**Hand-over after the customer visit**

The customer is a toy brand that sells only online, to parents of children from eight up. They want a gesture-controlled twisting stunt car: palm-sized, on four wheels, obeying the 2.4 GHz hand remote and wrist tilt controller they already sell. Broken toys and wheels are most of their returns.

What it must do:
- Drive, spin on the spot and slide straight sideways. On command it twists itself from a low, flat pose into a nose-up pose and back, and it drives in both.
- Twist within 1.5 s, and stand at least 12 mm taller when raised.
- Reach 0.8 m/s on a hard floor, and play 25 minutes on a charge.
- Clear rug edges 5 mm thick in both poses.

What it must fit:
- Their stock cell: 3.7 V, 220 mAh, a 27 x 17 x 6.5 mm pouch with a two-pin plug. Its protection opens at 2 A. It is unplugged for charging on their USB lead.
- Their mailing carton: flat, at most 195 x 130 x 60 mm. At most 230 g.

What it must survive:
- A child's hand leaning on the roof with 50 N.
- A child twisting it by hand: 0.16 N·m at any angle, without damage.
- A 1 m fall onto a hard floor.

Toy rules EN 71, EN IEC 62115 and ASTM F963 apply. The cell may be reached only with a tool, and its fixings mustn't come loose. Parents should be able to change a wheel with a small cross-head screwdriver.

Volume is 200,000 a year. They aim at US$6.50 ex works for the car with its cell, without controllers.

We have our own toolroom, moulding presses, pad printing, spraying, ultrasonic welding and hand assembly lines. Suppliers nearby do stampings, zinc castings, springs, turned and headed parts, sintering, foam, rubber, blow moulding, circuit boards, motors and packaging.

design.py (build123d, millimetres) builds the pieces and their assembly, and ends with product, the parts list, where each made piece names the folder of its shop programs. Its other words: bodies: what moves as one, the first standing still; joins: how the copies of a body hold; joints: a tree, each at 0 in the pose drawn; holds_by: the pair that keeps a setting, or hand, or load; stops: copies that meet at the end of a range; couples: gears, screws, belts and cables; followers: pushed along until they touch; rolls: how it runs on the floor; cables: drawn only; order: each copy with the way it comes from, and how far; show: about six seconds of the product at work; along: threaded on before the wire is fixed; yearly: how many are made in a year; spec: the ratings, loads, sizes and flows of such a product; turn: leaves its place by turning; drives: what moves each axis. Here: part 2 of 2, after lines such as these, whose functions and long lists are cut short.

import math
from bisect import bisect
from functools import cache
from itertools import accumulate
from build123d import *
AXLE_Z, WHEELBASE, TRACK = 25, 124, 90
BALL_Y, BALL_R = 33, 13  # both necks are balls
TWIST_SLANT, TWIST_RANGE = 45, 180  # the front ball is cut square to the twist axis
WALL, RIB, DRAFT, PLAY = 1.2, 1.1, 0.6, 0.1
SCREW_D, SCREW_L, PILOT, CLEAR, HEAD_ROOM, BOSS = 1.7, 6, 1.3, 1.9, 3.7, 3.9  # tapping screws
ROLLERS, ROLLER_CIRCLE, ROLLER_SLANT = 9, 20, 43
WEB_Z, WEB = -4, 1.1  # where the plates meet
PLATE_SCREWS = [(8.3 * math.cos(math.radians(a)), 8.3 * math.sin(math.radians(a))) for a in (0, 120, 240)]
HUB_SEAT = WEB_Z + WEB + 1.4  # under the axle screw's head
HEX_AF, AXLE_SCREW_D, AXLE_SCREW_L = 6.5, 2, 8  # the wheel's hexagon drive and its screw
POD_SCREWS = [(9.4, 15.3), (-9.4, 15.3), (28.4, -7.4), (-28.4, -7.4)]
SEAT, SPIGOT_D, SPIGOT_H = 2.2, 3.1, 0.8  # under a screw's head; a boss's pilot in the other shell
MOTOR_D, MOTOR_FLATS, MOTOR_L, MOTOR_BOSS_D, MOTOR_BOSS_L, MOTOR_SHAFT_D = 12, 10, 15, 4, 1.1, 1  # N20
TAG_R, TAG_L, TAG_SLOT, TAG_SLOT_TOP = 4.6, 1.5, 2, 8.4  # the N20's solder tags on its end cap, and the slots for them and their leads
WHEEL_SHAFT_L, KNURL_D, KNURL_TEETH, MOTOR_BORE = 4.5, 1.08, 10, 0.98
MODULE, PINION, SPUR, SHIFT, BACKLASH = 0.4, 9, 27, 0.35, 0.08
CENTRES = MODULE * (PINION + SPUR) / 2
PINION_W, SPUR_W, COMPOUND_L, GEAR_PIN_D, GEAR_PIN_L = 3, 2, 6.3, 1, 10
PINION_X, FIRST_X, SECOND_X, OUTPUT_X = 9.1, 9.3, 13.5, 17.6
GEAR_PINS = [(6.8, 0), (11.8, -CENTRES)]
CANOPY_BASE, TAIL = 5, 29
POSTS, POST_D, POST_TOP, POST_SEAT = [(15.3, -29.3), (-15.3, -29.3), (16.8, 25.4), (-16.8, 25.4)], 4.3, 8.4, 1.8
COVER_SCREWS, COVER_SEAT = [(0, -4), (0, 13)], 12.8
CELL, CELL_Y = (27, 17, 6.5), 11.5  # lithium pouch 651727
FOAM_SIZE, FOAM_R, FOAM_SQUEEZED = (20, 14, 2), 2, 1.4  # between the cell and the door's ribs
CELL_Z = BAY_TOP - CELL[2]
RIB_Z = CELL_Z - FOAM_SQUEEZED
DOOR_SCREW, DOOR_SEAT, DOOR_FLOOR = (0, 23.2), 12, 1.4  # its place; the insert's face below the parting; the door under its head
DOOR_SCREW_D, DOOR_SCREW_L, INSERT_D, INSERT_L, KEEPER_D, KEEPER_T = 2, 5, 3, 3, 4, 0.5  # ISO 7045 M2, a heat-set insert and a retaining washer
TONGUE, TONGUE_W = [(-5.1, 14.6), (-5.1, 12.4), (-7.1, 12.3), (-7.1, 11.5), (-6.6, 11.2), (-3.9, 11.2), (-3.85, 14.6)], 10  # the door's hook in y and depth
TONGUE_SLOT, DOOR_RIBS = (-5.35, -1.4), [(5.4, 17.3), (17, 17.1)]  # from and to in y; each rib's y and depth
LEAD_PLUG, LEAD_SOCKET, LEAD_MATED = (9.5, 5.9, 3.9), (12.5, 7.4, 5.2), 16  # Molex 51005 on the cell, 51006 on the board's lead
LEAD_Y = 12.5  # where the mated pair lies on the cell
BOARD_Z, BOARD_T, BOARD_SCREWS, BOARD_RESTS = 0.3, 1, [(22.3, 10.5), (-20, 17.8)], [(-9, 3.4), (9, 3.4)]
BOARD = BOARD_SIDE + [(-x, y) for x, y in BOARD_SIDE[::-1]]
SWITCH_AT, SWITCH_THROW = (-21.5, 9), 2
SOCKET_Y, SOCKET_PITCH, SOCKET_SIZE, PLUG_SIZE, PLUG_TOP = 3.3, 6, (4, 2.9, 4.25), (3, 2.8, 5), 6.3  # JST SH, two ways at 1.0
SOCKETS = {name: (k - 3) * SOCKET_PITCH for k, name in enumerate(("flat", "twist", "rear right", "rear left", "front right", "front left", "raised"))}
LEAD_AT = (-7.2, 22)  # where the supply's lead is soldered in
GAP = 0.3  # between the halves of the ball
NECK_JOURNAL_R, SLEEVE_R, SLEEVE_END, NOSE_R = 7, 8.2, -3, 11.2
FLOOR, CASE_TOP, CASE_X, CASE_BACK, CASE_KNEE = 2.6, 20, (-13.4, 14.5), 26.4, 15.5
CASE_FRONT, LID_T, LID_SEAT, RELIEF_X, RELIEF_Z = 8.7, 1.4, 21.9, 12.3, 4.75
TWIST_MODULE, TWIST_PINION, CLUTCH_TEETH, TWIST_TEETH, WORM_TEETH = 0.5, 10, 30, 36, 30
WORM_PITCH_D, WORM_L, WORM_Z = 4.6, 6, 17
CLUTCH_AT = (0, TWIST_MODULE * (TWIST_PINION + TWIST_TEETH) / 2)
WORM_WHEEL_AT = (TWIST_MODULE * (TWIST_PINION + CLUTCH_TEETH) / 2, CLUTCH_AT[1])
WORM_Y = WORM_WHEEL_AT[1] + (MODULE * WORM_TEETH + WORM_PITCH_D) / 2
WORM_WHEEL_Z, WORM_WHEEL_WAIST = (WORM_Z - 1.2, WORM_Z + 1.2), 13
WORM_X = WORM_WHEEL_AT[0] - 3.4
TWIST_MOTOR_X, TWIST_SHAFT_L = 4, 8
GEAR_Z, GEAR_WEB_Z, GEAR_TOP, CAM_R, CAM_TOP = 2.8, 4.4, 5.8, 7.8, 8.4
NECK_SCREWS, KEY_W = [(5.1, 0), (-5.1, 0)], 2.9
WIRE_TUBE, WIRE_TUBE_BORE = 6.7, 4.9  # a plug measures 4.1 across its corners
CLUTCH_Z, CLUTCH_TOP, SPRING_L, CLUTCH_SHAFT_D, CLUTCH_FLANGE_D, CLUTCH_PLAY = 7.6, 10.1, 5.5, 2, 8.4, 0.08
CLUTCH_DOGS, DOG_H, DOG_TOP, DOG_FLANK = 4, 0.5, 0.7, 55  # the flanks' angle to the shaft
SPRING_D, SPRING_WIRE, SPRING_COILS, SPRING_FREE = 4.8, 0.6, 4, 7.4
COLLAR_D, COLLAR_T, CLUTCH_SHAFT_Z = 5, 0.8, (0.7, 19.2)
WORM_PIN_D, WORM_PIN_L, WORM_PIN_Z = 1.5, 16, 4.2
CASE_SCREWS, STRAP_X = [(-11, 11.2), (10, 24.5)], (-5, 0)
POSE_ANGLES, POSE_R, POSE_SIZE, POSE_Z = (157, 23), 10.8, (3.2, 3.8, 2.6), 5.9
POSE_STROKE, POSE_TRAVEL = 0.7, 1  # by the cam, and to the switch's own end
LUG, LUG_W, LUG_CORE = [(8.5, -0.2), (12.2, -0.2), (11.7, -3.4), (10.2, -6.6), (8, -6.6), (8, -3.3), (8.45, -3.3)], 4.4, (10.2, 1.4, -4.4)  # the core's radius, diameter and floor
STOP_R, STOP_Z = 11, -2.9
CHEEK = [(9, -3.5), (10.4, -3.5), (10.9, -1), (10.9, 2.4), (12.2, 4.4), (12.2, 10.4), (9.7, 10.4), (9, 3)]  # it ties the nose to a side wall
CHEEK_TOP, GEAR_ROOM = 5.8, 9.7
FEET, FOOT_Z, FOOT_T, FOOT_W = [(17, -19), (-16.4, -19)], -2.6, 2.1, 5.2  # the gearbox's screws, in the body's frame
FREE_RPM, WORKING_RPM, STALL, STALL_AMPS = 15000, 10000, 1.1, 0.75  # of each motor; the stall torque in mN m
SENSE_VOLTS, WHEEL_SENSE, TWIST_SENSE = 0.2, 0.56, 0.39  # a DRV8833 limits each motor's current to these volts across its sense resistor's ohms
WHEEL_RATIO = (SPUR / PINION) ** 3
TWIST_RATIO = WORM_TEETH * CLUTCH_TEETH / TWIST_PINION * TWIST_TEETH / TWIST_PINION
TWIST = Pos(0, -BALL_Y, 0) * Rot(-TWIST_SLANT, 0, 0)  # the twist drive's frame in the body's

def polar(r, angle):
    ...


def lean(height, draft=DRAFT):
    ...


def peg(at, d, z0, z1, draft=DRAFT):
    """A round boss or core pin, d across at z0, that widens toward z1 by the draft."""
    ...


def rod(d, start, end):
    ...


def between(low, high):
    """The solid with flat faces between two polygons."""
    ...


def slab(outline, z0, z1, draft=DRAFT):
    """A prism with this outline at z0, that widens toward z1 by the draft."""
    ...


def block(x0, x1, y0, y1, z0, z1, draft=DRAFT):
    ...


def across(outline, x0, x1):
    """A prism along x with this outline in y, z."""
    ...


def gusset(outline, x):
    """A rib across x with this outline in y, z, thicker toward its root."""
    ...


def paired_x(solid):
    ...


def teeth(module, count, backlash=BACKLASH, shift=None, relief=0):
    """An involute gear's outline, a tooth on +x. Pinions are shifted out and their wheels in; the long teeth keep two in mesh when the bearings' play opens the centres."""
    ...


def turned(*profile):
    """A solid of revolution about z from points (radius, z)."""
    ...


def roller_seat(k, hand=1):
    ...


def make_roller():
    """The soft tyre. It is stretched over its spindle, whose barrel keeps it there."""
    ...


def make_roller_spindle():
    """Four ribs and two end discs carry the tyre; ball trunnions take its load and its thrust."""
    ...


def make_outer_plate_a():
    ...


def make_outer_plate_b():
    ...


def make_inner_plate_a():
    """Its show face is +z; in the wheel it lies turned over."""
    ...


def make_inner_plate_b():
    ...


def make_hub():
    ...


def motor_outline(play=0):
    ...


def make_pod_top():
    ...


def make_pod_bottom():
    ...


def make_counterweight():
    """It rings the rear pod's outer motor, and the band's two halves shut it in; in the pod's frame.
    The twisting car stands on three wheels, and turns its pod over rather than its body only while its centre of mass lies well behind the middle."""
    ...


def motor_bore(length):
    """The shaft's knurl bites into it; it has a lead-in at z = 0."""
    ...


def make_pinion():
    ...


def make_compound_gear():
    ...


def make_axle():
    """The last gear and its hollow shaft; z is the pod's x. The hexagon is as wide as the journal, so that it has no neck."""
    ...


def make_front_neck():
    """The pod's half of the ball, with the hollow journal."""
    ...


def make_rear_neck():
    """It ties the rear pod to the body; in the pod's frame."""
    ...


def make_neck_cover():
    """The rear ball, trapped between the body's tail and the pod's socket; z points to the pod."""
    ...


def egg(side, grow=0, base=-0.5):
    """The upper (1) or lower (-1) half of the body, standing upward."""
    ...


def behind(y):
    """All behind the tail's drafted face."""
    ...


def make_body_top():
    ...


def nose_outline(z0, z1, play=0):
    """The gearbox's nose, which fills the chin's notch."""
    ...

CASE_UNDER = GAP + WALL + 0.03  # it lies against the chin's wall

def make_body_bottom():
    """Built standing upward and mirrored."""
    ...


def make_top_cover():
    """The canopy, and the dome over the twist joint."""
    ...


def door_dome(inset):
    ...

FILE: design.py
@cache
def make_battery_door():
    """Its tongue hooks into the belly, and one captive screw shuts it. Built standing upward and mirrored."""
    foot, well = DOOR_SEAT + KEEPER_T, 2 * DOOR_SCREW_D + 0.5
    ribs = [gusset([(-7, -RIB_Z), (7, -RIB_Z), (7.1, top - 0.5), (0, top), (-7.1, top - 0.5)], y).rotate(Axis.Z, 90) for y, top in DOOR_RIBS]
    with BuildPart() as room:
        add(door_dome(WALL))
        add([behind(TAIL - WALL), peg(DOOR_SCREW, well + 2, 10, 22)], mode=Mode.SUBTRACT)
    with BuildPart() as door:
        add(door_dome(0))
        add([behind(TAIL), egg(-1, 0.08)], mode=Mode.SUBTRACT)
        add(room.part, mode=Mode.SUBTRACT)
        add([peg(DOOR_SCREW, well + 1.9, foot, foot + 2.2, 0), across(TONGUE, -TONGUE_W / 2, TONGUE_W / 2)])
        add(ribs)  # they press the cell's pad, and its mated plugs lie between them
        add([peg(DOOR_SCREW, well, foot + DOOR_FLOOR, 22), peg(DOOR_SCREW, DOOR_SCREW_D + 0.4, 10, 22, 0)], mode=Mode.SUBTRACT)
    return mirror(door.part, Plane.XY)


@cache
def make_cell_pad():
    with BuildPart() as pad:
        with BuildSketch():
            RectangleRounded(*FOAM_SIZE[:2], FOAM_R)
        extrude(amount=FOAM_SIZE[2])
    return pad.part


# ---- Twist drive
def pose_seat(angle):
    return Rot(0, 0, angle) * Pos(POSE_R, 0, POSE_Z)


def twist_motor_room(x0, x1):
    """The motor's section, open upward."""
    with BuildPart() as room:
        with BuildSketch(Plane.YZ.offset(x0)):
            with Locations((WORM_Y, WORM_Z)):
                add(motor_outline(0.04))
                Polygon((-5.04, -3.3), (5.04, -3.3), (5.15, 7), (-5.15, 7), align=None)
        extrude(amount=x1 - x0)
    return room.part


def drafted(outline, x0, x1):
    """A prism along x whose two ends lean out toward the gearbox's top."""
    return between(*[[(x + way * lean(1) * (z - CASE_TOP), y, z) for y, z in outline] for x, way in ((x0, -1), (x1, 1))])


def worm_wheel_notch():
    return block(CASE_X[1] - 2, 20, 0, WORM_WHEEL_AT[1] + 6.2, WORM_Z - 1.9, 22)


def tag_slot(grow=0):
    """In the wall behind the twist motor."""
    return block(-20, CASE_X[0] + 2, WORM_Y - TAG_SLOT / 2 - grow, WORM_Y + TAG_SLOT / 2 + grow, WORM_Z - TAG_R - 1 - grow, 22)


def foot(at):
    """A slotted lug on the gearbox's side that lies level in the body."""
    (x, y), way = at, math.copysign(1, at[0])
    wall, end = CASE_X[x > 0] - way * 0.6, x + way * 1.9
    section = lambda x, w: [(x, y + a * w / 2, FOOT_Z + b * FOOT_T) for a, b in ((-1, 0), (1, 0), (1, 1), (-1, 1))]
    with BuildPart() as lug:
        add(between(section(wall, FOOT_W), section(end, FOOT_W - 0.4)))
        add([peg(at, CLEAR, FOOT_Z, 0, 0), block(x, end + way, y - CLEAR / 2, y + CLEAR / 2, FOOT_Z, 0, 0)], mode=Mode.SUBTRACT)
    return lug.part.moved(TWIST.inverse())


@cache
def make_gearbox():
    left, right = CASE_X
    rise, wall = CASE_BACK - CASE_KNEE, WORM_Y + MOTOR_FLATS / 2 + 0.05
    outside = [(CASE_FRONT - 0.5, CASE_UNDER), (CASE_KNEE, CASE_UNDER), (CASE_BACK - 0.08, CASE_UNDER + rise - 0.08), (CASE_BACK, CASE_TOP), (CASE_FRONT, CASE_TOP), (CASE_FRONT - 0.5, FLOOR)]
    knee = CASE_KNEE - RIB * math.sqrt(2) + FLOOR - CASE_UNDER
    rear, stop = TWIST_MOTOR_X - MOTOR_L, -LUG_W / 2 - 0.05
    deep, wide, high = POSE_SIZE
    with BuildPart() as room:
        add(drafted([(0, FLOOR), (knee, FLOOR), (wall, FLOOR + wall - knee), (wall + 0.08, CASE_TOP + 1), (0, CASE_TOP + 1)], left + RIB, right - RIB))
        with BuildPart(mode=Mode.SUBTRACT):  # the motor's cradle
            add([block(rear + 0.8, rear + 1.9, WORM_Y - 6.2, 27, CASE_TOP - 1, 0), block(2.3, 3.4, WORM_Y + 0.3, 27, WORM_Z - 3, 0)])
            add(twist_motor_room(rear, TWIST_MOTOR_X), mode=Mode.SUBTRACT)
            add(block(TWIST_MOTOR_X + 0.12, TWIST_MOTOR_X + 1.2, WORM_Y + 2.5, 27, CASE_TOP - 1, 0))
        add(paired_x(block(RELIEF_X - RIB, 20, -1, 30, RELIEF_Z + RIB, 0)), mode=Mode.SUBTRACT)
        add([peg(at, BOSS - 0.2, CASE_TOP, 0) for at in CASE_SCREWS] + [peg(WORM_WHEEL_AT, BOSS, CLUTCH_Z - 0.4, 0)], mode=Mode.SUBTRACT)
    with BuildPart() as pocket:  # for a pose switch
        add(block(-0.9, deep + 0.9, -wide / 2 - 0.9, wide / 2 + 0.9, high - 0.8, FLOOR - POSE_Z))
        add([block(0.55, 6, -4, 4, -RIB, -5), block(-PLAY, deep, -(wide + PLAY) / 2, (wide + PLAY) / 2, 0, high, 0), block(-1, 0.1, -1, 1, 0.3, high, 0)], mode=Mode.SUBTRACT)
    with BuildPart() as cheek:
        add([slab(CHEEK, FLOOR, CHEEK_TOP, -DRAFT), slab(CHEEK, CASE_UNDER, FLOOR, 0)])
        add([peg((0, 0), 2 * GEAR_ROOM, FLOOR, CLUTCH_Z), across([(CHEEK[0][1], FLOOR), (CHEEK[3][1], CHEEK_TOP), (CHEEK[0][1], CHEEK_TOP)], 0, 20)], mode=Mode.SUBTRACT)
    with BuildPart() as case:
        add(drafted(outside, left, right))
        add([room.part, worm_wheel_notch(), tag_slot(), *paired_x(block(RELIEF_X, 20, 0, 30, RELIEF_Z, 0))], mode=Mode.SUBTRACT)  # relieved to pass the body's front posts
        add([*nose_outline(GAP, FLOOR), peg((0, 0), 2 * SLEEVE_R, SLEEVE_END, GAP)])
        add(paired_x(slab([(NECK_JOURNAL_R, stop), (math.sqrt(STOP_R**2 - stop**2), stop), polar(STOP_R, -26), polar(SLEEVE_R - 0.3, -58)], STOP_Z, GAP)))  # the travel stops
        add([*paired_x(cheek.part), *(foot(at) for at in FEET)])
        add([slab([(way * GEAR_ROOM, 6.7), (way * 12.6, 7.9), (wall - way * 0.2, 8.3), (wall - way * 0.2, 9.9), (way * GEAR_ROOM, 9.9)], RELIEF_Z + PLAY, CLUTCH_Z - 0.5, 0)
             for wall, way in zip(CASE_X, (-1, 1))])  # they join cheek, switch pocket and wall
        add([pocket.part.moved(pose_seat(a)) for a in POSE_ANGLES])
        add([peg(at, SPIGOT_D - 0.1, CASE_TOP + 0.5, CASE_TOP, 0) for at in CASE_SCREWS])
        add(peg((0, 0), 2 * NECK_JOURNAL_R + 0.1, FLOOR, SLEEVE_END), mode=Mode.SUBTRACT)
        add([peg(CLUTCH_AT, CLUTCH_SHAFT_D + CLUTCH_PLAY, FLOOR, GAP, 0), peg(WORM_WHEEL_AT, WORM_PIN_D + 0.02, WORM_PIN_Z - 0.05, CLUTCH_Z, 0)], mode=Mode.SUBTRACT)
        add([peg(at, PILOT, LID_SEAT - SCREW_L - 0.7, CASE_TOP + 0.5) for at in CASE_SCREWS], mode=Mode.SUBTRACT)
    return case.part


def lid_window():
    """For the motor, and its upper tag."""
    rear = TWIST_MOTOR_X - MOTOR_L - PLAY
    return [block(x0, x1, WORM_Y - w, WORM_Y + w, CASE_TOP, CASE_TOP + LID_T, 0) for x0, x1, w in ((rear, TWIST_MOTOR_X + PLAY, 5.1), (rear - TAG_L, rear, TAG_SLOT / 2))]


@cache
def make_gearbox_lid():
    top, collar = CASE_TOP + LID_T, CLUTCH_TOP + SPRING_L + COLLAR_T + PLAY
    with BuildPart() as strap:  # it presses the motor into its cradle
        add(rod(MOTOR_D + 2.3, *((x, WORM_Y, WORM_Z) for x in STRAP_X)))
        split(bisect_by=Plane.XY.offset(top))
        add(rod(MOTOR_D + 0.04, *((x, WORM_Y, WORM_Z) for x in STRAP_X)), mode=Mode.SUBTRACT)
    with BuildPart() as lid:
        add(block(CASE_X[0] - 0.5, CASE_X[1], CASE_FRONT, CASE_BACK, CASE_TOP, top, 0))
        add(lid_window(), mode=Mode.SUBTRACT)
        add([strap.part, *(peg(at, 3.75, LID_SEAT, top) for at in CASE_SCREWS)])
        add([peg(CLUTCH_AT, 4.3, collar, CASE_TOP), peg(WORM_WHEEL_AT, BOSS, WORM_Z + 1.6, CASE_TOP)])
        add([peg(CLUTCH_AT, CLUTCH_SHAFT_D + CLUTCH_PLAY, CLUTCH_SHAFT_Z[1] + 0.4, collar, 0), peg(WORM_WHEEL_AT, WORM_PIN_D + 0.02, WORM_PIN_Z + WORM_PIN_L + 0.05, WORM_Z, 0)], mode=Mode.SUBTRACT)
        add([s for at in CASE_SCREWS for s in (peg(at, CLEAR, CASE_TOP, LID_SEAT, 0), peg(at, SPIGOT_D, CASE_TOP, CASE_TOP + 0.55, 0))], mode=Mode.SUBTRACT)
    return lid.part


@cache
def make_twist_gear():
    """Keyed and screwed to the neck's journal, it is the flange that keeps the neck in; its cam works the pose switches."""
    first, last, inner = POSE_ANGLES[0] - 6, POSE_ANGLES[1] + TWIST_RANGE + 6, CAM_R - 0.95
    with BuildPart() as gear:
        with BuildSketch(Plane.XY.offset(GEAR_Z)):
            add(teeth(TWIST_MODULE, TWIST_TEETH))
        extrude(amount=GEAR_TOP - GEAR_Z)
        with BuildSketch(Plane.XY.offset(GEAR_Z)):
            Circle(NECK_JOURNAL_R - 0.05)
            with Locations((0, 6.5), (0, -6.5)):
                Rectangle(KEY_W, 2.6, mode=Mode.SUBTRACT)
        extrude(amount=GEAR_WEB_Z - GEAR_Z, mode=Mode.SUBTRACT)
        with BuildSketch(Plane.XY.offset(GEAR_TOP)):
            with BuildLine():
                ThreePointArc(*(polar(CAM_R, a) for a in (first, (first + last) / 2, last)))
                Polyline(polar(CAM_R, last), polar(inner + 0.2, last + 10), polar(inner - 0.1, last + 10))
                ThreePointArc(polar(inner - 0.1, last + 10), polar(inner, (first + last) / 2), polar(inner - 0.1, first - 10))
                Polyline(polar(inner - 0.1, first - 10), polar(inner + 0.2, first - 10), polar(CAM_R, first))
            make_face()
        extrude(amount=CAM_TOP - GEAR_TOP)
        add(peg((0, 0), WIRE_TUBE, CLUTCH_TOP + 0.9, GEAR_TOP))  # it keeps the wires off the clutch gear
        add([peg((0, 0), WIRE_TUBE_BORE, GEAR_WEB_Z, CLUTCH_TOP + 1), *(peg(at, CLEAR, GEAR_WEB_Z, GEAR_TOP, 0) for at in NECK_SCREWS)], mode=Mode.SUBTRACT)
    return gear.part


def dogs(play=0):
    top, foot = DOG_TOP / 2 + play, DOG_TOP / 2 + play + lean(DOG_H + play, DOG_FLANK)
    section = [(-foot, CLUTCH_Z), (-top, CLUTCH_Z + DOG_H + play), (top, CLUTCH_Z + DOG_H + play), (foot, CLUTCH_Z)]
    return [across(section, 2.1 - 5 * play, 4 + 5 * play).rotate(Axis.Z, k * 360 / CLUTCH_DOGS) for k in range(CLUTCH_DOGS)]


@cache
def make_clutch_pinion():
    with BuildPart() as pinion:
        with BuildSketch(Plane.XY.offset(FLOOR + PLAY)):
            add(teeth(TWIST_MODULE, TWIST_PINION))
        extrude(amount=CLUTCH_Z - FLOOR - PLAY)
        add([peg((0, 0), CLUTCH_FLANGE_D, GEAR_TOP + 0.5, CLUTCH_Z, 0), *dogs()])
        add(peg((0, 0), CLUTCH_SHAFT_D - 0.05, FLOOR, CLUTCH_Z + 1, 0), mode=Mode.SUBTRACT)
    return pinion.part


@cache
def make_clutch_gear():
    with BuildPart() as gear:
        with BuildSketch(Plane.XY.offset(CLUTCH_Z)):
            add(teeth(TWIST_MODULE, CLUTCH_TEETH))
            Circle(CLUTCH_SHAFT_D / 2 + 0.07, mode=Mode.SUBTRACT)
        extrude(amount=CLUTCH_TOP - CLUTCH_Z)
        add(dogs(0.02), mode=Mode.SUBTRACT)
    return gear.part


@cache
def make_clutch_shaft():
    """Its collar seats the spring; the pinion is pressed on its knurl."""
    with BuildPart() as shaft:
        with BuildSketch(Plane.XZ):
            Polygon(*clutch_shaft_profile(), align=None)
        revolve(axis=Axis.Z)
    return shaft.part


def clutch_shaft_profile():
    (z0, z1), r, seat, rim = CLUTCH_SHAFT_Z, CLUTCH_SHAFT_D / 2, CLUTCH_TOP + SPRING_L, COLLAR_D / 2
    return [(0, z0), (r - 0.3, z0), (r, z0 + 0.3), (r, seat), (rim, seat), (rim, seat + COLLAR_T), (r, seat + COLLAR_T), (r, z1 - 0.3), (r - 0.3, z1), (0, z1)]


@cache
def make_clutch_spring():
    with BuildPart() as spring:
        with BuildSketch():
            Circle(SPRING_D / 2)
            Circle(SPRING_D / 2 - SPRING_WIRE, mode=Mode.SUBTRACT)
        extrude(amount=SPRING_L)
    return spring.part


@cache
def make_worm_wheel():
    """Each flank leans by the worm's lead angle over one half of the face, so that the wheel leaves a plain mould."""
    foot, (low, high) = CLUTCH_Z - 0.3, WORM_WHEEL_Z
    skew = (high - WORM_Z) * MODULE / WORM_PITCH_D
    with BuildPart() as gear:
        with BuildSketch(Plane.XY.offset(foot)):
            add(teeth(TWIST_MODULE, TWIST_PINION))
        extrude(amount=4)
        add(peg((0, 0), 6.4, foot + 4, low))
        for z, way in ((low, -1), (WORM_Z, 0), (high, 1)):
            with BuildSketch(Plane.XY.offset(z).rotated((0, 0, way * math.degrees(skew / MODULE / WORM_TEETH)))):
                add(teeth(MODULE, WORM_TEETH, backlash=BACKLASH + 2.2 * abs(way) * skew, shift=0))
        loft(ruled=True)
        add(peg((0, 0), 3.6, high + 0.3, high))
        add([peg((0, 0), WORM_PIN_D + 0.14, WORM_WHEEL_WAIST, end) for end in (foot, high + 0.3)], mode=Mode.SUBTRACT)
    return gear.part


@cache
def make_worm():
    """One start, right-handed, 5 degrees of lead: it holds the pose without a brake."""
    lead, pitch, slope = math.pi * MODULE, WORM_PITCH_D / 2, math.tan(math.radians(20))
    first = WORM_WHEEL_AT[0] - WORM_X - 4 * lead
    section = [(pitch + up, 0, first + way * (lead / 4 + up * slope)) for up, way in ((-1.15 * MODULE, -1), (1.15 * MODULE, -1), (1.15 * MODULE, 1), (-1.15 * MODULE, 1))]
    groove = Solid.sweep(Face(Wire.make_polygon(section)), Edge.make_helix(lead, lead, pitch, (0, 0, first)), is_frenet=True)
    with BuildPart() as worm:
        Cylinder(pitch + 0.9 * MODULE, WORM_L, rotation=(0, 0, 90), align=(Align.CENTER, Align.CENTER, Align.MIN))
        for k in range(7):
            add(groove.translate((0, 0, k * lead)), mode=Mode.SUBTRACT)
        add(motor_bore(WORM_L).rotate(Axis.Z, 90), mode=Mode.SUBTRACT)
    return worm.part


# ---- Board and bought parts
@cache
def make_board():
    with BuildPart() as board:
        with BuildSketch():
            Polygon(*BOARD, align=None)
            with Locations(*BOARD_SCREWS):
                Circle(1, mode=Mode.SUBTRACT)
        extrude(amount=BOARD_T)
    return board.part


TERMINALS = [(0, way * TAG_R, -MOTOR_L - TAG_L) for way in (1, -1)]  # their tips


@cache
def make_motor():
    """The can of an N20 motor; the shaft leaves its front face, z = 0."""
    with BuildPart() as can:
        extrude(motor_outline(), amount=-MOTOR_L)
        add(peg((0, 0), MOTOR_BOSS_D, -MOTOR_L - MOTOR_BOSS_L, MOTOR_BOSS_L, 0))
        add([block(x - 0.6, x + 0.6, y - 0.15, y + 0.15, z, -MOTOR_L, 0) for x, y, z in TERMINALS])
        add([peg((0, 0), 7.4, -MOTOR_L + 2.5, -1, 0), peg((0, 0), MOTOR_SHAFT_D + 0.06, -MOTOR_L - 0.6, 2, 0)], mode=Mode.SUBTRACT)
    return can.part


@cache
def make_rotor(shaft, gear_at):
    with BuildPart() as rotor:
        add([peg((0, 0), MOTOR_SHAFT_D, -MOTOR_L - 0.5, gear_at + 0.5, 0), peg((0, 0), 7, -MOTOR_L + 2.6, -1.1, 0)])
        with BuildSketch(Plane.XY.offset(gear_at + 0.5)):  # the straight knurl
            Polygon(*(polar((MOTOR_SHAFT_D - KNURL_D / 2 if k % 2 else KNURL_D / 2), k * 180 / KNURL_TEETH) for k in range(2 * KNURL_TEETH)), align=None)
        extrude(amount=shaft - gear_at - 0.5)
    return rotor.part


@cache
def make_screw(d, length):
    head, high = 1.9 * d, 0.83 * d
    with BuildPart() as screw:
        add(turned((0, -length), (0.1 * d, -length), (d / 2, 0.8 * d - length), (d / 2, 0), (head / 2, 0), (head / 2, 0.47 * high), (0.34 * head, high), (0, high)))
        with BuildSketch(Plane.XY.offset(high)):
            Rectangle(d, 0.22 * d)
            Rectangle(0.22 * d, d)
        extrude(amount=-0.6 * high, mode=Mode.SUBTRACT)
    return screw.part


@cache
def make_pin(d, length):
    with BuildPart() as pin:
        Cylinder(d / 2, length, align=(Align.CENTER, Align.CENTER, Align.MIN))
        chamfer(pin.edges().filter_by(GeomType.CIRCLE), d / 10)
    return pin.part


@cache
def make_cell():
    with BuildPart() as cell:
        Box(*CELL, align=(Align.CENTER, Align.CENTER, Align.MIN))
        fillet(cell.edges().filter_by(Axis.X), 1.5)
    return cell.part


@cache
def make_pose_switch():
    deep, wide, high = POSE_SIZE
    with BuildPart() as case:
        add([block(0, deep, -wide / 2, wide / 2, 0, high, 0), *(block(2.2, 2.5, y - 0.4, y + 0.4, high, high + 1, 0) for y in (1.1, -1.1))])
        add(block(0, deep - 0.5, -0.75, 0.75, 0.45, 2.05, 0), mode=Mode.SUBTRACT)
    return case.part


@cache
def make_pose_plunger():
    """Drawn standing out, as when it is free."""
    tip = CAM_R - POSE_STROKE - POSE_R
    with BuildPart() as plunger:
        with BuildSketch(Plane.XY.offset(0.5)):
            with Locations(((tip + 1.7) / 2, 0)):
                SlotOverall(1.7 - tip, 1.4)
        extrude(amount=1.5)
    return plunger.part


@cache
def make_power_switch():
    """SS12D00 slide switch, hanging under the board."""
    with BuildPart() as case:
        add(block(-1.85, 1.85, -4.3, 4.3, 0, -3.6, 0))
        add([block(-1.35, 1.35, -1.55 - SWITCH_THROW / 2, 1.55 + SWITCH_THROW / 2, -1.5, -3.1, 0), block(-0.8, 0.8, -2, 2, -3, -4, 0)], mode=Mode.SUBTRACT)
    return case.part


@cache
def make_power_slider():
    with BuildPart() as slider:
        add([block(-1.3, 1.3, -1.55, 1.55, -1.55, -3.05, 0), block(-0.75, 0.75, -0.75, 0.75, -3, -12.6, 0)])
    return slider.part


@cache
def make_socket():
    long, deep, high = SOCKET_SIZE
    with BuildPart() as socket:
        Box(*SOCKET_SIZE, align=(Align.CENTER, Align.CENTER, Align.MIN))
        add([block(-long / 2 + 0.5, long / 2 - 0.5, -deep / 2 + 0.5, deep / 2 - 0.5, PLUG_TOP - PLUG_SIZE[2], high, 0), block(-0.5, 0.5, 0, deep, 2, high, 0)], mode=Mode.SUBTRACT)
    return socket.part


@cache
def make_plug():
    (long, deep, high), (_, room, mouth) = PLUG_SIZE, SOCKET_SIZE
    with BuildPart() as plug:
        add([block(-long / 2 - 0.01, long / 2 + 0.01, -room / 2 + 0.49, room / 2 - 0.49, PLUG_TOP - high, mouth + 0.1, 0), block(-0.45, 0.45, 0, deep / 2, 2.2, mouth + 0.1, 0)])  # keyed
        add(block(-long / 2, long / 2, -deep / 2, deep / 2, mouth + 0.1, PLUG_TOP, 0))
    return plug.part


@cache
def make_cell_plug():
    """Along x, with its leads at +x."""
    long, wide, high = LEAD_PLUG
    with BuildPart() as plug:
        add([block(LEAD_MATED / 2 - long, LEAD_MATED / 2, -wide / 2, wide / 2, -high / 2, high / 2, 0), block(LEAD_MATED / 2 - long, LEAD_MATED / 2 - 4, -0.5, 0.5, 0, high / 2 + 0.5, 0)])  # keyed
    return plug.part


@cache
def make_lead_socket():
    (long, wide, high), (_, room, roof) = LEAD_SOCKET, LEAD_PLUG
    floor = LEAD_MATED / 2 - LEAD_PLUG[0]
    with BuildPart() as socket:
        add(block(-LEAD_MATED / 2, long - LEAD_MATED / 2, -wide / 2, wide / 2, -high / 2, high / 2, 0))
        add([block(floor, long, -room / 2 + 0.01, room / 2 - 0.01, -roof / 2 + 0.01, roof / 2 - 0.01, 0), block(floor, long, -0.55, 0.55, 0, high, 0)], mode=Mode.SUBTRACT)
    return socket.part


@cache
def make_door_screw():
    d = DOOR_SCREW_D
    with BuildPart() as screw:
        add(turned((0, -DOOR_SCREW_L), (0.38 * d, -DOOR_SCREW_L), (d / 2, 0.12 * d - DOOR_SCREW_L), (d / 2, 0), (d, 0), (d, 0.35 * d), (0.6 * d, 0.8 * d), (0, 0.8 * d)))
        with BuildSketch(Plane.XY.offset(0.8 * d)):
            Rectangle(d, 0.22 * d)
            Rectangle(0.22 * d, d)
        extrude(amount=-0.5 * d, mode=Mode.SUBTRACT)
    return screw.part


@cache
def make_ring(outside, bore, high):
    with BuildPart() as ring:
        with BuildSketch():
            Circle(outside / 2)
            Circle(bore / 2, mode=Mode.SUBTRACT)
        extrude(amount=high)
    return ring.part


# ---- Where everything stands
BODY = Pos(0, 0, AXLE_Z)
CASE = BODY * TWIST
PODS = [Rot(0, 0, a) * Pos(0, -WHEELBASE / 2, AXLE_Z) for a in (0, 180)]
ALONG_X = Plane((0, 0, 0), x_dir=(0, 1, 0), z_dir=(1, 0, 0)).location
CORNERS = ["front left", "front right", "rear right", "rear left"]
DRIVES = [pod * Rot(0, 0, a) * ALONG_X for pod in PODS for a in (0, 180)]  # z points out along the axle
WHEEL_TURNS = [k * 360 / SPUR for k in (-6, 2, 3, -3)]
WHEELS = [drive * Pos(0, 0, TRACK / 2) * Rot(0, 0, turn) for drive, turn in zip(DRIVES, WHEEL_TURNS)]
HANDS = [-1, 1, -1, 1]  # like hands on the diagonals, so that the car can slide sideways: the top rollers form an X
ROLLER_SEATS = [wheel * roller_seat(k, hand) for wheel, hand in zip(WHEELS, HANDS) for k in range(ROLLERS)]
MOTORS = [*(drive * Pos(CENTRES, 0, MOTOR_L / 2) for drive in DRIVES), CASE * Pos(TWIST_MOTOR_X, WORM_Y, WORM_Z) * ALONG_X]
WORM = MOTORS[4] * Pos(0, 0, WORM_X - TWIST_MOTOR_X) * Rot(0, 0, 180)
CLUTCH, WORM_WHEEL = CASE * Pos(*CLUTCH_AT), CASE * Pos(*WORM_WHEEL_AT) * Rot(0, 0, 180 / TWIST_PINION)
POSES = [CASE * pose_seat(a) for a in POSE_ANGLES]
BOARD_AT = BODY * Pos(0, 0, BOARD_Z)
PLUGS = {name: BOARD_AT * Pos(x, SOCKET_Y, BOARD_T) for name, x in SOCKETS.items()}
CELL_PLUG, POWER = BODY * Pos(0, LEAD_Y, RIB_Z - LEAD_SOCKET[2] / 2) * Rot(0, 0, 180), BOARD_AT * Pos(*SWITCH_AT)
UP = Rot(180, 0, 0)  # a screw that goes in from below
INSERT = BODY * Pos(*DOOR_SCREW, -DOOR_SEAT) * UP


def spot(frame, *point):
    return [round(v, 3) for v in (frame * Pos(*point)).position]


def heading(frame, *way):
    return [round(v, 4) for v in ((frame * Pos(*way)).position - frame.position).normalized()]


def named(piece, *numbers):
    return [f"{piece}-{n}" for n in numbers]


def hinge(name, on, frame, **more):
    return {"name": name, "type": "hinge", "on": on, "moves": name, "at": spot(frame, 0, 0, 0), "axis": heading(frame, 0, 0, 1), **more}


def put(copies, frame, way, travel=30):
    return {"put": [copies] if isinstance(copies, str) else copies, "from": heading(frame, *way), "travel": travel}


def group(name, first, *steps):
    return {"group": name, "steps": [{"put": [first] if isinstance(first, str) else first}, *steps]}


X, Y, Z, DOWN = (1, 0, 0), (0, 1, 0), (0, 0, 1), (0, 0, -1)
CARRIERS = ["front pod", "front pod", "body", "body"]
BOARD_SOCKETS, BOARD_PLUGS = (named(f"Two-way {half}", *range(1, len(SOCKETS) + 1)) for half in ("socket", "plug"))


def plates(k):
    return [f"{side} plate {'A' if HANDS[k] > 0 else 'B'}-{k // 2 + 1}" for side in ("Inner", "Outer")]


def plate_screws(k):
    return named("Plate screw", *range(3 * k + 1, 3 * k + 4))


def rollers(k):
    return range(k * ROLLERS + 1, (k + 1) * ROLLERS + 1)


def wheel_steps(k):
    steps = []
    for n in rollers(k):
        seat = ROLLER_SEATS[n - 1]
        steps += [group(f"roller {n}", f"Roller spindle-{n}", put(f"Roller-{n}", seat, Z)),
                  {"put": [f"@roller {n}"], "path": [[3 * v for v in heading(seat, *Z)], [20 * v for v in heading(seat, *X)]]}]
    return [group(f"wheel {k + 1}", plates(k)[0], *steps, put(plates(k)[1], WHEELS[k], Z), put(plate_screws(k), WHEELS[k], DOWN)),
            put(f"@wheel {k + 1}", WHEELS[k], Z), put(f"Hub-{k + 1}", WHEELS[k], Z), put(f"Axle screw-{k + 1}", WHEELS[k], Z)]

def pod_steps(p, *neck):
    """Each gear train is meshed in a nest and laid into the shell as one. The motors' plugs go through the neck while it is still loose."""
    steps = []
    for n in (2 * p + 1, 2 * p + 2):
        train = [f"Pinion-{n}", *(f"{part}-{g}" for g in (2 * n - 1, 2 * n) for part in ("Compound gear", "Gear pin")), f"Axle-{n}"]
        train = ["Counterweight-1"] * (n == 4) + train
        steps += [group(f"train {n}", [f"Wheel motor-{n}", f"Wheel rotor-{n}"], *(put(part, DRIVES[n - 1], Z, 20) for part in train)), put(f"@train {n}", BODY, Z)]
    return [*steps, *neck, put(f"Pod top-{p + 1}", BODY, Z), put(named("Pod screw", *range(4 * p + 1, 4 * p + 5)), BODY, DOWN)]


def wire(colour, *stops, d=0.7):
    """Each stop: the body that carries it, a frame, a point and a direction in that frame."""
    return {"d": d, "finish": colour + " plastic", "through": [[body, spot(frame, *at), heading(frame, *way)] for body, frame, at, way in stops]}


def into_plug(name, way):
    return "body", PLUGS[name], (way - 0.5, 0, PLUG_TOP), DOWN


def pod_wire(p, lane):
    """From a wheel motor's tag, through the slot over the inner motor and the hollow neck, to the board. Lanes 0 and 1 serve the inner motor."""
    body, pod, name = CARRIERS[2 * p], PODS[p], CORNERS[2 * p + lane // 2]
    x, side, low = 0.9 * lane - 1.35, 1 if lane > 1 else -1, lane in (1, 2)
    tag, slot = side * (MOTOR_L / 2 + TAG_L), CENTRES + (-0.45 if low else 0.45)
    stops = [(body, pod, (tag, -side * CENTRES, -TAG_R if low else TAG_R), (side * 0.4 * low, 0, 1))]
    if low:
        stops.append((body, pod, (side * 10, -side * (CENTRES + 0.3), 3), Z))
    if side > 0:
        stops.append((body, pod, (10.6 + 0.6 * low, 2, 7.2 + 0.9 * low), Y))
    stops += [(body, pod, (7.8 if side > 0 else -7, slot, 7.3), (-side, 0, 0)), (body, pod, (x, 10.8, 6.6), (0, 1, -0.4)), (body, pod, (x, 12.8, 4), (0, 1, -0.9 + 0.2 * p))]
    way, reach = lane % 2, SOCKETS[name] + lane % 2 - 0.5
    if p:
        stops += [(body, pod, (x, 18, 1.6), (0, 1, -0.1)), (body, BODY, (-x, TAIL - 2, 2.6), (0, -1, 0.3)), (body, BODY, (-x - 3, 18, 5.6), (0, -1, 0.3)),
                  (body, PLUGS[name], (way - 0.5, 3, PLUG_TOP + 2.6), (0, -1, 0))]
    else:
        u, v = side * 0.6, 0.6 if low else -0.6
        stops += [(body, CASE, (x, -5.5, -9.3), Y), (body, CASE, (u, v - 0.4, -3), Z), ("body", CASE, (u, v, CLUTCH_TOP + 0.5), Z), ("body", BODY, (x + 2.4, -18, 10.4), Y),
                  ("body", BODY, (x + 4, -8.5, 10.2), Y), ("body", PLUGS[name], (way - 0.5 - reach / 8, -2.6, PLUG_TOP + 2.4), (reach / 16, 0.8, 0))]
    return wire(("red", "black")[way], *stops, into_plug(name, way))


def twist_wire(way):
    return wire(("red", "black")[way], ("body", MOTORS[4], TERMINALS[way], DOWN), ("body", BODY, (-15.2 - way, -4 - 3 * way, 4.5), (0, 0.3, 1)),
                ("body", PLUGS["twist"], (way - 1.7, -2.3, PLUG_TOP + 2.2), (0.5, 0.8, 0)), into_plug("twist", way))


def pose_wire(k, way):
    side, name = 2 * k - 1, ("flat", "raised")[k]
    return wire("yellow", ("body", POSES[k], (2.35, side * (1.1 - 2.2 * way), POSE_SIZE[2] + 0.8), Z), ("body", BODY, (side * (18.2 - 0.3 * way), -16, 4.5 + way), Y),
                ("body", PLUGS[name], (way - 0.5, -2.4, PLUG_TOP + 1.9), Y), into_plug(name, way))


def cell_wire(way):
    """From the cell's far end, along the bay's front wall to its plug."""
    y, z = 3.7, -11 - 1.1 * way
    return wire(("red", "black")[way], ("body", BODY, (CELL[0] / 2 - 1 - 1.2 * way, CELL_Y - 3 + 2 * way, CELL_Z + 0.2), (0, -0.5, -1)), ("body", BODY, (8, y, z), (-1, 0, 0)),
                ("body", BODY, (-8, y, z), (-1, 0, 0)), ("body", BODY, (-11.6 - 1.2 * way, 8 + way, -12.4), Y), ("body", CELL_PLUG, (LEAD_MATED / 2, 1 - 2 * way, 0), (-1, 0, 0)), d=1)


def supply_wire(way):
    """The flying lead: from the board, down through the bay's roof and round the door's rib. It lets the plugs come out of the bay, to be parted with two hands."""
    x, z = LEAD_AT[0] + 2 * way - 1, -13.6 + 1.1 * way
    return wire(("red", "black")[way], ("body", BOARD_AT, (x, LEAD_AT[1], 0), DOWN), ("body", BODY, (x, LEAD_AT[1] - 0.5, -8.5), DOWN), ("body", BODY, (-2, 18.6, z), X),
                ("body", BODY, (7.5, 18.6, z), X), ("body", BODY, (12.4 - 1.2 * way, 15.4 + 0.7 * way, -13), (0, -1, 0)), ("body", CELL_PLUG, (-LEAD_MATED / 2, 1 - 2 * way, 0), X), d=1)


def geared(joint, by, ratio, efficiency, sense):
    """The driver's current limit sets the peak."""
    stall = STALL / 1000 * ratio * efficiency
    return {"joint": joint, "by": by, "rated": round(stall * (1 - WORKING_RPM / FREE_RPM), 4), "peak": round(stall * SENSE_VOLTS / sense / STALL_AMPS, 4), "speed": round(6 * WORKING_RPM / ratio)}


def moulded(folder, material, finish):
    return {"folder": folder, "material": material, "finish": finish + " plastic"}


def bought(name, finish, material, grams):
    return {"bought": name, "finish": finish, "material": material, "grams": grams}


MOTOR = f"N20 brushed DC motor with knurled shaft and varistor ring, 3.7 V, {FREE_RPM} rpm, {STALL_AMPS} A and {STALL} mN m at stall"
POSE_SWITCH = f"detector switch with sprung plunger, closing at 0.3 of {POSE_TRAVEL} mm, 5 V 10 mA"
POWER_SWITCH = "SS12D00G9 slide switch 50 V 0.5 A"

if __name__ == "__main__":
    screw = make_screw(SCREW_D, SCREW_L)
    assembly = Compound(children=[
        BODY * make_body_bottom(),  # Body bottom-1
        BODY * make_body_top(),  # Body top-1
        BODY * make_top_cover(),  # Top cover-1
        BODY * make_battery_door(),  # Battery door-1
        *[BODY * Pos(*at, -POST_SEAT) * UP * screw for at in POSTS],  # Body screw
        *[BODY * Pos(*at, COVER_SEAT - 1.5) * UP * screw for at in COVER_SCREWS],  # Cover screw
        INSERT * make_ring(INSERT_D, DOOR_SCREW_D, -INSERT_L),  # Door insert-1
        INSERT * make_ring(KEEPER_D, DOOR_SCREW_D - 0.04, KEEPER_T),  # Retaining washer-1
        INSERT * Pos(0, 0, KEEPER_T + DOOR_FLOOR) * make_door_screw(),  # Door screw-1
        BODY * Pos(0, CELL_Y, CELL_Z) * make_cell(),  # Cell-1
        BODY * Pos(0, CELL_Y, CELL_Z - FOAM_SIZE[2]) * make_cell_pad(),  # Cell pad-1
        BOARD_AT * make_board(),  # Board-1
        *[BOARD_AT * Pos(*at, BOARD_T) * screw for at in BOARD_SCREWS],  # Board screw
        POWER * make_power_switch(),  # Power switch-1
        POWER * Pos(0, -SWITCH_THROW / 2) * make_power_slider(),  # Power slider-1
        *[at * make_socket() for at in PLUGS.values()],  # Two-way socket
        *[at * make_plug() for at in PLUGS.values()],  # Two-way plug
        CELL_PLUG * make_lead_socket(),  # Cell socket-1
        CELL_PLUG * make_cell_plug(),  # Cell plug-1
        CASE * make_gearbox(),  # Gearbox-1
        CASE * make_gearbox_lid(),  # Gearbox lid-1
        *[CASE * Pos(*at, LID_SEAT) * screw for at in CASE_SCREWS],  # Lid screw
        *[BODY * Pos(*at, FOOT_Z + FOOT_T) * screw for at in FEET],  # Gearbox screw
        CASE * make_front_neck(),  # Front neck-1
        CASE * make_twist_gear(),  # Twist gear-1
        *[CASE * Pos(*at, GEAR_TOP) * screw for at in NECK_SCREWS],  # Neck screw
        CLUTCH * make_clutch_shaft(),  # Clutch shaft-1
        CLUTCH * make_clutch_pinion(),  # Clutch pinion-1
        CLUTCH * make_clutch_gear(),  # Clutch gear-1
        CLUTCH * Pos(0, 0, CLUTCH_TOP) * make_clutch_spring(),  # Clutch spring-1
        WORM_WHEEL * make_worm_wheel(),  # Worm wheel-1
        WORM_WHEEL * Pos(0, 0, WORM_PIN_Z) * make_pin(WORM_PIN_D, WORM_PIN_L),  # Worm wheel pin-1
        WORM * make_worm(),  # Worm-1
        MOTORS[4] * make_motor(),  # Twist motor-1
        MOTORS[4] * make_rotor(TWIST_SHAFT_L, WORM_X - TWIST_MOTOR_X),  # Twist rotor-1
        *[at * make_pose_switch() for at in POSES],  # Pose switch
        *[at * Pos(pressed, 0) * make_pose_plunger() for at, pressed in zip(POSES, (POSE_STROKE, 0))],  # Pose plunger
        PODS[1] * make_rear_neck(),  # Rear neck-1
        BODY * Pos(0, BALL_Y) * Rot(-90, 0, 0) * make_neck_cover(),  # Neck cover-1
        *[pod * make_pod_bottom() for pod in PODS],  # Pod bottom
        *[pod * make_pod_top() for pod in PODS],  # Pod top
        *[pod * Pos(*at, -SEAT) * UP * screw for pod in PODS for at in POD_SCREWS],  # Pod screw
        PODS[1] * make_counterweight(),  # Counterweight-1
        *[at * make_motor() for at in MOTORS[:4]],  # Wheel motor
        *[at * make_rotor(WHEEL_SHAFT_L, PINION_X - MOTOR_L / 2) for at in MOTORS[:4]],  # Wheel rotor
        *[drive * Pos(CENTRES, 0, PINION_X) * make_pinion() for drive in DRIVES],  # Pinion
        *[drive * Pos(y, 0, x) * make_compound_gear() for drive in DRIVES for x, y in ((FIRST_X, 0), (SECOND_X, -CENTRES))],  # Compound gear
        *[drive * Pos(y, 0, x) * make_pin(GEAR_PIN_D, GEAR_PIN_L) for drive in DRIVES for x, y in GEAR_PINS],  # Gear pin
        *[drive * Rot(0, 0, turn) * make_axle() for drive, turn in zip(DRIVES, WHEEL_TURNS)],  # Axle
        *[wheel * UP * make_inner_plate_a() for wheel in WHEELS[1::2]],  # Inner plate A
        *[wheel * UP * make_inner_plate_b() for wheel in WHEELS[::2]],  # Inner plate B
        *[wheel * make_outer_plate_a() for wheel in WHEELS[1::2]],  # Outer plate A
        *[wheel * make_outer_plate_b() for wheel in WHEELS[::2]],  # Outer plate B
        *[wheel * Pos(*at, WEB_Z - WEB) * UP * screw for wheel in WHEELS for at in PLATE_SCREWS],  # Plate screw
        *[wheel * make_hub() for wheel in WHEELS],  # Hub
        *[wheel * Pos(0, 0, HUB_SEAT) * make_screw(AXLE_SCREW_D, AXLE_SCREW_L) for wheel in WHEELS],  # Axle screw
        *[seat * make_roller() for seat in ROLLER_SEATS],  # Roller
        *[seat * make_roller_spindle() for seat in ROLLER_SEATS],  # Roller spindle
    ])

product = {
    "name": "Gesture-controlled twisting stunt car",
    "yearly": 200000,
    "pieces": {
        "Body bottom": moulded("body_bottom", "ABS", "white"),
        "Body top": moulded("body_top", "ABS", "white"),
        "Top cover": moulded("top_cover", "ABS", "#2f74d0"),
        "Battery door": moulded("battery_door", "ABS", "#2f74d0"),
        "Neck cover": moulded("neck_cover", "ABS", "#2f74d0"),
        "Front neck": moulded("front_neck", "PA6", "#2f74d0"),
        "Rear neck": moulded("rear_neck", "PA6", "white"),
        "Pod bottom": moulded("pod_bottom", "ABS", "white"),
        "Pod top": moulded("pod_top", "ABS", "white"),
        "Inner plate A": moulded("inner_plate_a", "ABS", "white"),
        "Inner plate B": moulded("inner_plate_b", "ABS", "white"),
        "Outer plate A": moulded("outer_plate_a", "ABS", "white"),
        "Outer plate B": moulded("outer_plate_b", "ABS", "white"),
        "Hub": moulded("hub", "ABS", "#2f74d0"),
        "Roller": moulded("roller", "TPE", "#2c2b2f"),
        "Roller spindle": moulded("roller_spindle", "PA6", "#2c2b2f"),
        "Pinion": moulded("pinion", "acetal (POM)", "#e8e4d4"),
        "Compound gear": moulded("compound_gear", "acetal (POM)", "#e8e4d4"),
        "Axle": moulded("axle", "PA6", "#ddd8bc"),
        "Gearbox": moulded("gearbox", "ABS", "white"),
        "Gearbox lid": moulded("gearbox_lid", "ABS", "white"),
        "Worm": moulded("worm", "acetal (POM)", "#e8e4d4"),
        "Worm wheel": moulded("worm_wheel", "PA6", "#ddd8bc"),
        "Clutch gear": moulded("clutch_gear", "acetal (POM)", "#e8e4d4"),
        "Clutch pinion": moulded("clutch_pinion", "PA6", "#ddd8bc"),
        "Twist gear": moulded("twist_gear", "acetal (POM)", "#e8e4d4"),
        "Clutch shaft": {"folder": "clutch_shaft", "material": "cold-heading steel C10C", "finish": "zinc steel"},
        "Clutch spring": {"folder": "clutch_spring", "material": "stainless steel 304", "finish": "steel"},
        "Counterweight": {"folder": "counterweight", "material": "sintered steel", "finish": "blackened steel"},
        "Cell pad": {"folder": "cell_pad", "material": "foam", "finish": "black foam"},
        "Board": {"folder": "board", "material": "FR4", "finish": "green plastic"},
        "Wheel motor": bought(MOTOR, "zinc steel", "steel", 3.4),
        "Wheel rotor": bought(MOTOR, "steel", "steel", 1.4),
        "Twist motor": bought(MOTOR + f", shaft {TWIST_SHAFT_L} long", "zinc steel", "steel", 3.4),
        "Twist rotor": bought(MOTOR + f", shaft {TWIST_SHAFT_L} long", "steel", "steel", 1.4),
        "Cell": bought("lithium polymer pouch cell 651727, 3.7 V 220 mAh, with a protection board that opens at 2 A and a PTC thermistor", "aluminium", "lithium polymer", 6),
        "Pose switch": bought(POSE_SWITCH, "black plastic", "PA6", 0.05),
        "Pose plunger": bought(POSE_SWITCH, "white plastic", "acetal (POM)", 0.02),
        "Power switch": bought(POWER_SWITCH, "steel", "steel", 0.25),
        "Power slider": bought(POWER_SWITCH, "black plastic", "acetal (POM)", 0.05),
        "Two-way socket": bought("JST SH BM02B-SRSS-TB socket, 1 A", "#f0ead2 plastic", "PA6", 0.05),
        "Two-way plug": bought("JST SH SHR-02V-S plug, 1 A", "white plastic", "PA6", 0.03),
        "Cell socket": bought("Molex 51006-0200 inline socket on a 40 mm lead, 2 A", "#f0ead2 plastic", "PA6", 0.25),
        "Cell plug": bought("Molex 51005-0200 plug, 2 A", "white plastic", "PA6", 0.15),
        "Door screw": {"bought": f"ISO7045 M{DOOR_SCREW_D}x{DOOR_SCREW_L}"},
        "Door insert": {"bought": f"INSERT M{DOOR_SCREW_D}x{INSERT_L}"},
        "Retaining washer": bought(f"nylon retaining washer for M{DOOR_SCREW_D} screws, {KEEPER_D} x {KEEPER_T}", "white plastic", "PA6", 0.01),
        "Gear pin": {"bought": f"ISO2338 {GEAR_PIN_D}x{GEAR_PIN_L}"},
        "Worm wheel pin": {"bought": f"ISO2338 {WORM_PIN_D}x{WORM_PIN_L}"},
        "Axle screw": {"bought": f"TAPPING {AXLE_SCREW_D}x{AXLE_SCREW_L}"},
        **{f"{use} screw": {"bought": f"TAPPING {SCREW_D}x{SCREW_L}"} for use in ("Body", "Cover", "Gearbox", "Board", "Lid", "Neck", "Pod", "Plate")},
    },
    "bodies": {
        "body": ["Body bottom-1"],
        "front pod": ["Front neck-1", "Twist gear-1", *named("Neck screw", 1, 2), "Pod bottom-1", "Pod top-1", *named("Pod screw", 1, 2, 3, 4),
                      *named("Wheel motor", 1, 2), *named("Gear pin", 1, 2, 3, 4)],
        "clutch": ["Clutch shaft-1", "Clutch pinion-1", "Clutch gear-1", "Clutch spring-1"],  # the gear turns with the rest until its dogs slip
        "worm wheel": ["Worm wheel-1"],
        "twist rotor": ["Twist rotor-1", "Worm-1"],
        "flat switch": ["Pose plunger-1"],
        "raised switch": ["Pose plunger-2"],
        "power": ["Power slider-1"],
        **{f"{corner} wheel": [f"Axle-{k + 1}", *plates(k), f"Hub-{k + 1}", f"Axle screw-{k + 1}", *plate_screws(k)] for k, corner in enumerate(CORNERS)},
        **{f"{corner} {part}": copies for k, corner in enumerate(CORNERS) for part, copies in (
            ("rotor", [f"Wheel rotor-{k + 1}", f"Pinion-{k + 1}"]), ("first gear", [f"Compound gear-{2 * k + 1}"]), ("second gear", [f"Compound gear-{2 * k + 2}"]))},
        **{f"roller {n}": [f"Roller spindle-{n}", f"Roller-{n}"] for k in range(4) for n in rollers(k)},
    },
    "joins": [
        *[[f"Pinion-{n}", f"Wheel rotor-{n}", "press"] for n in (1, 2, 3, 4)],
        *[[f"Roller-{n}", f"Roller spindle-{n}", "press"] for k in range(4) for n in rollers(k)],
        ["Worm-1", "Twist rotor-1", "press"],
        ["Clutch pinion-1", "Clutch shaft-1", "press"],
        *[[switch, "Gearbox-1", "glue"] for switch in named("Pose switch", 1, 2)],  # the pocket takes the cam's push
        ["Cell pad-1", "Cell-1", "glue"],  # self-adhesive
        ["Door insert-1", "Body bottom-1", "press"],  # set hot
        ["Retaining washer-1", "Door screw-1", "press"],  # it keeps the screw in the door
        *[[part, "Board-1", "solder"] for part in ("Power switch-1", *BOARD_SOCKETS)],
        # The plugs aren't pressed in for good: their friction latches let go to a hand
        *[[plug, socket, "press"] for plug, socket in zip([*BOARD_PLUGS, "Cell plug-1"], [*BOARD_SOCKETS, "Cell socket-1"])],
    ],
    "joints": [
        {**hinge("twist", "body", CASE, range=[0, TWIST_RANGE]), "moves": "front pod"},
        hinge("clutch", "body", CLUTCH),
        hinge("worm wheel", "body", WORM_WHEEL),
        hinge("twist rotor", "body", MOTORS[4]),
        *[{"name": name, "type": "slide", "on": "body", "moves": name, "at": spot(at, 0, 0, 1.25), "axis": heading(at, *X), "range": [-pressed, POSE_TRAVEL - pressed]}
          for name, at, pressed in zip(("flat switch", "raised switch"), POSES, (POSE_STROKE, 0))],
        {"name": "power", "type": "slide", "on": "body", "moves": "power", "at": spot(POWER, 0, 0, -2.3), "axis": [0, 1, 0], "range": [0, SWITCH_THROW],
         "holds_by": ["Power switch-1", "Power slider-1"]},
        *[joint for corner, carrier, drive, wheel in zip(CORNERS, CARRIERS, DRIVES, WHEELS) for joint in (
            hinge(f"{corner} wheel", carrier, wheel),
            hinge(f"{corner} second gear", carrier, drive * Pos(-CENTRES, 0, SECOND_X)),
            hinge(f"{corner} first gear", carrier, drive * Pos(0, 0, FIRST_X)),
            hinge(f"{corner} rotor", carrier, drive * Pos(CENTRES, 0, 0)))],
        *[hinge(f"roller {n}", f"{corner} wheel", ROLLER_SEATS[n - 1]) for k, corner in enumerate(CORNERS) for n in rollers(k)],
    ],
    "stops": [{"joint": "twist", "at": end, "between": ["Front neck-1", "Gearbox-1"]} for end in (0, TWIST_RANGE)],
    "couples": [
        {"follows": "clutch", "drive": "twist", "ratio": -TWIST_TEETH / TWIST_PINION, "between": ["Clutch pinion-1", "Twist gear-1"]},
        {"follows": "worm wheel", "drive": "clutch", "ratio": -CLUTCH_TEETH / TWIST_PINION, "between": ["Worm wheel-1", "Clutch gear-1"]},
        {"follows": "twist rotor", "drive": "worm wheel", "ratio": WORM_TEETH, "between": ["Worm-1", "Worm wheel-1"]},
        *[{"follows": f"{corner} {follows}", "drive": f"{corner} {drive}", "ratio": -SPUR / PINION, "between": pair} for k, corner in enumerate(CORNERS) for follows, drive, pair in (
            ("second gear", "wheel", [f"Compound gear-{2 * k + 2}", f"Axle-{k + 1}"]),
            ("first gear", "second gear", named("Compound gear", 2 * k + 1, 2 * k + 2)),
            ("rotor", "first gear", [f"Pinion-{k + 1}", f"Compound gear-{2 * k + 1}"]))],
    ],
    "followers": [{"joint": name, "between": [f"Pose plunger-{n}", "Twist gear-1"], "toward": -1} for n, name in ((1, "flat switch"), (2, "raised switch"))],
    "drives": [
        geared("twist", ["Twist motor-1", "Twist rotor-1"], TWIST_RATIO, 0.32, TWIST_SENSE),
        *[geared(f"{corner} wheel", [f"Wheel motor-{k + 1}", f"Wheel rotor-{k + 1}"], WHEEL_RATIO, 0.73, WHEEL_SENSE) for k, corner in enumerate(CORNERS)],
    ],
    # It also spins and slides sideways on its free rollers, by the mix of the four wheel speeds
    "rolls": {"along": [0, -1, 0], "wheels": [[f"{corner} wheel", *named("Roller", *rollers(k))] for k, corner in enumerate(CORNERS)]},
    # Rails: VBAT, 3.7 V from the cell through its plug, the lead on J1, Q1 and Q2; 0.53 A mean, 1.96 A at most. The cell's protection opens at 2 A, the rating of its plug.
    #        +3V0, 15 mA from the regulator U2, for the radio controller U1.
    # The power switch works the gates of Q1 and Q2 and so cuts all drives; there is no other stop button.
    # Twist motor: driver U3, J3. Rear motors: U4, J4 and J5, four leads through the rear neck. Front motors: U5, J6 and J7, four leads through the twist journal.
    # The DRV8833 drivers have dead time and a thermal cut-out, and chop a wheel motor at 0.36 A and the twist motor at 0.51 A; plugs and 30 AWG leads bear 1 A.
    # A jammed wheel motor so takes 0.63 W, and stays under 70 deg C.
    # Pose switches: two inputs of U1, J2 and J8. Each closes some 12 degrees before its stop, and U1 runs the twist on for 0.1 s; it gives up after 2 s.
    # While it raises the car, U1 drives all four wheels gently forward, 3 mN m each, which keeps the body upright on a slope.
    # The pose switches also choose the mix of tread speeds. With f forward and s to the left in mm/s, and t the turn to the left in rad/s:
    #   flat:   front left f - s - 107 t, front right f + s + 107 t, rear left f + s - 107 t, rear right f - s + 107 t;
    #   raised: the front motors have changed sides and are reversed; now left f + s + 5 t, now right f - s - 5 t, rear left f + 0.6 s - 95 t, rear right f - 0.6 s + 95 t,
    #           with s up to half speed. The rear pair's smaller share keeps the car from spinning as it slides.
    "cables": [
        *[pod_wire(p, lane) for p in (0, 1) for lane in range(4)],
        *[twist_wire(way) for way in (0, 1)],
        *[pose_wire(k, way) for k in (0, 1) for way in (0, 1)],
        *[lead(way) for lead in (cell_wire, supply_wire) for way in (0, 1)],
    ],
    "order": [
        {"put": ["Body bottom-1"]},
        put("Door insert-1", BODY, DOWN),
        group("front end", "Pod bottom-1", *pod_steps(0, put("Front neck-1", BODY, Z)),
              put("Gearbox-1", CASE, Z), put("Twist gear-1", CASE, Z), put(named("Neck screw", 1, 2), CASE, Z),  # box and gear pass over the plugs
              *[put([f"Pose switch-{n}", f"Pose plunger-{n}"], CASE, Z) for n in (1, 2)],
              group("clutch", "Clutch shaft-1", *[put(part, CASE, DOWN) for part in ("Clutch spring-1", "Clutch gear-1", "Clutch pinion-1")]), put("@clutch", CASE, Z),
              put("Worm wheel pin-1", CASE, Z), put("Worm wheel-1", CASE, Z),
              group("twist motor", ["Twist motor-1", "Twist rotor-1"], put("Worm-1", MOTORS[4], Z, 10)), put("@twist motor", CASE, Z),
              put("Gearbox lid-1", CASE, Z), put(named("Lid screw", 1, 2), CASE, Z)),
        put("@front end", CASE, (0, -1, 0), 50), put(named("Gearbox screw", 1, 2), BODY, Z),
        group("rear end", "Pod bottom-2", *pod_steps(1, group("rear neck", "Rear neck-1", put("Neck cover-1", BODY, Y)), put("@rear neck", BODY, Z))),
        put("@rear end", BODY, Z, 40),
        group("board", "Board-1", put(BOARD_SOCKETS, BODY, Z), put(["Power switch-1", "Power slider-1"], BODY, DOWN)),
        put("@board", BODY, Z), put(named("Board screw", 1, 2), BODY, Z), put(BOARD_PLUGS, BODY, Z),  # the supply's lead drops through the bay's roof
        group("top", "Body top-1", put("Top cover-1", BODY, Z), put(named("Cover screw", 1, 2), BODY, DOWN)),
        put("@top", BODY, Z), put(named("Body screw", 1, 2, 3, 4), BODY, DOWN),
        *[step for k in range(4) for step in wheel_steps(k)],
        put("Cell-1", BODY, DOWN), put("Cell pad-1", BODY, DOWN),
        group("supply plugs", "Cell socket-1", put("Cell plug-1", CELL_PLUG, X)), put("@supply plugs", BODY, DOWN),
        group("door", "Battery door-1", put("Door screw-1", BODY, DOWN), put("Retaining washer-1", BODY, Z)),
        {"put": ["@door"], "turn": {"at": spot(BODY, 0, TONGUE_SLOT[0], -TONGUE[1][1]), "axis": [1, 0, 0], "angle": -8}, "path": [[0, 2.1, -0.1], [0, 0, -30]]},
    ],
    "show": [
        {"move": {"roll": 150}, "seconds": 1.5},
        {"move": {"twist": TWIST_RANGE}, "seconds": 1.5},
        {"move": {"roll": 0}, "seconds": 1.5},
        {"move": {"twist": 0}, "seconds": 1.5},
    ],
    "spec": {"size": [None, 115, None], "grams": 175, "volts": 3.7, "run_hours": 0.42,
             "loads": [{"on": "Top cover-1", "newtons": 50, "way": [0, 0, -1]}, {"joint": "twist", "newton_metres": 0.16}]},
}
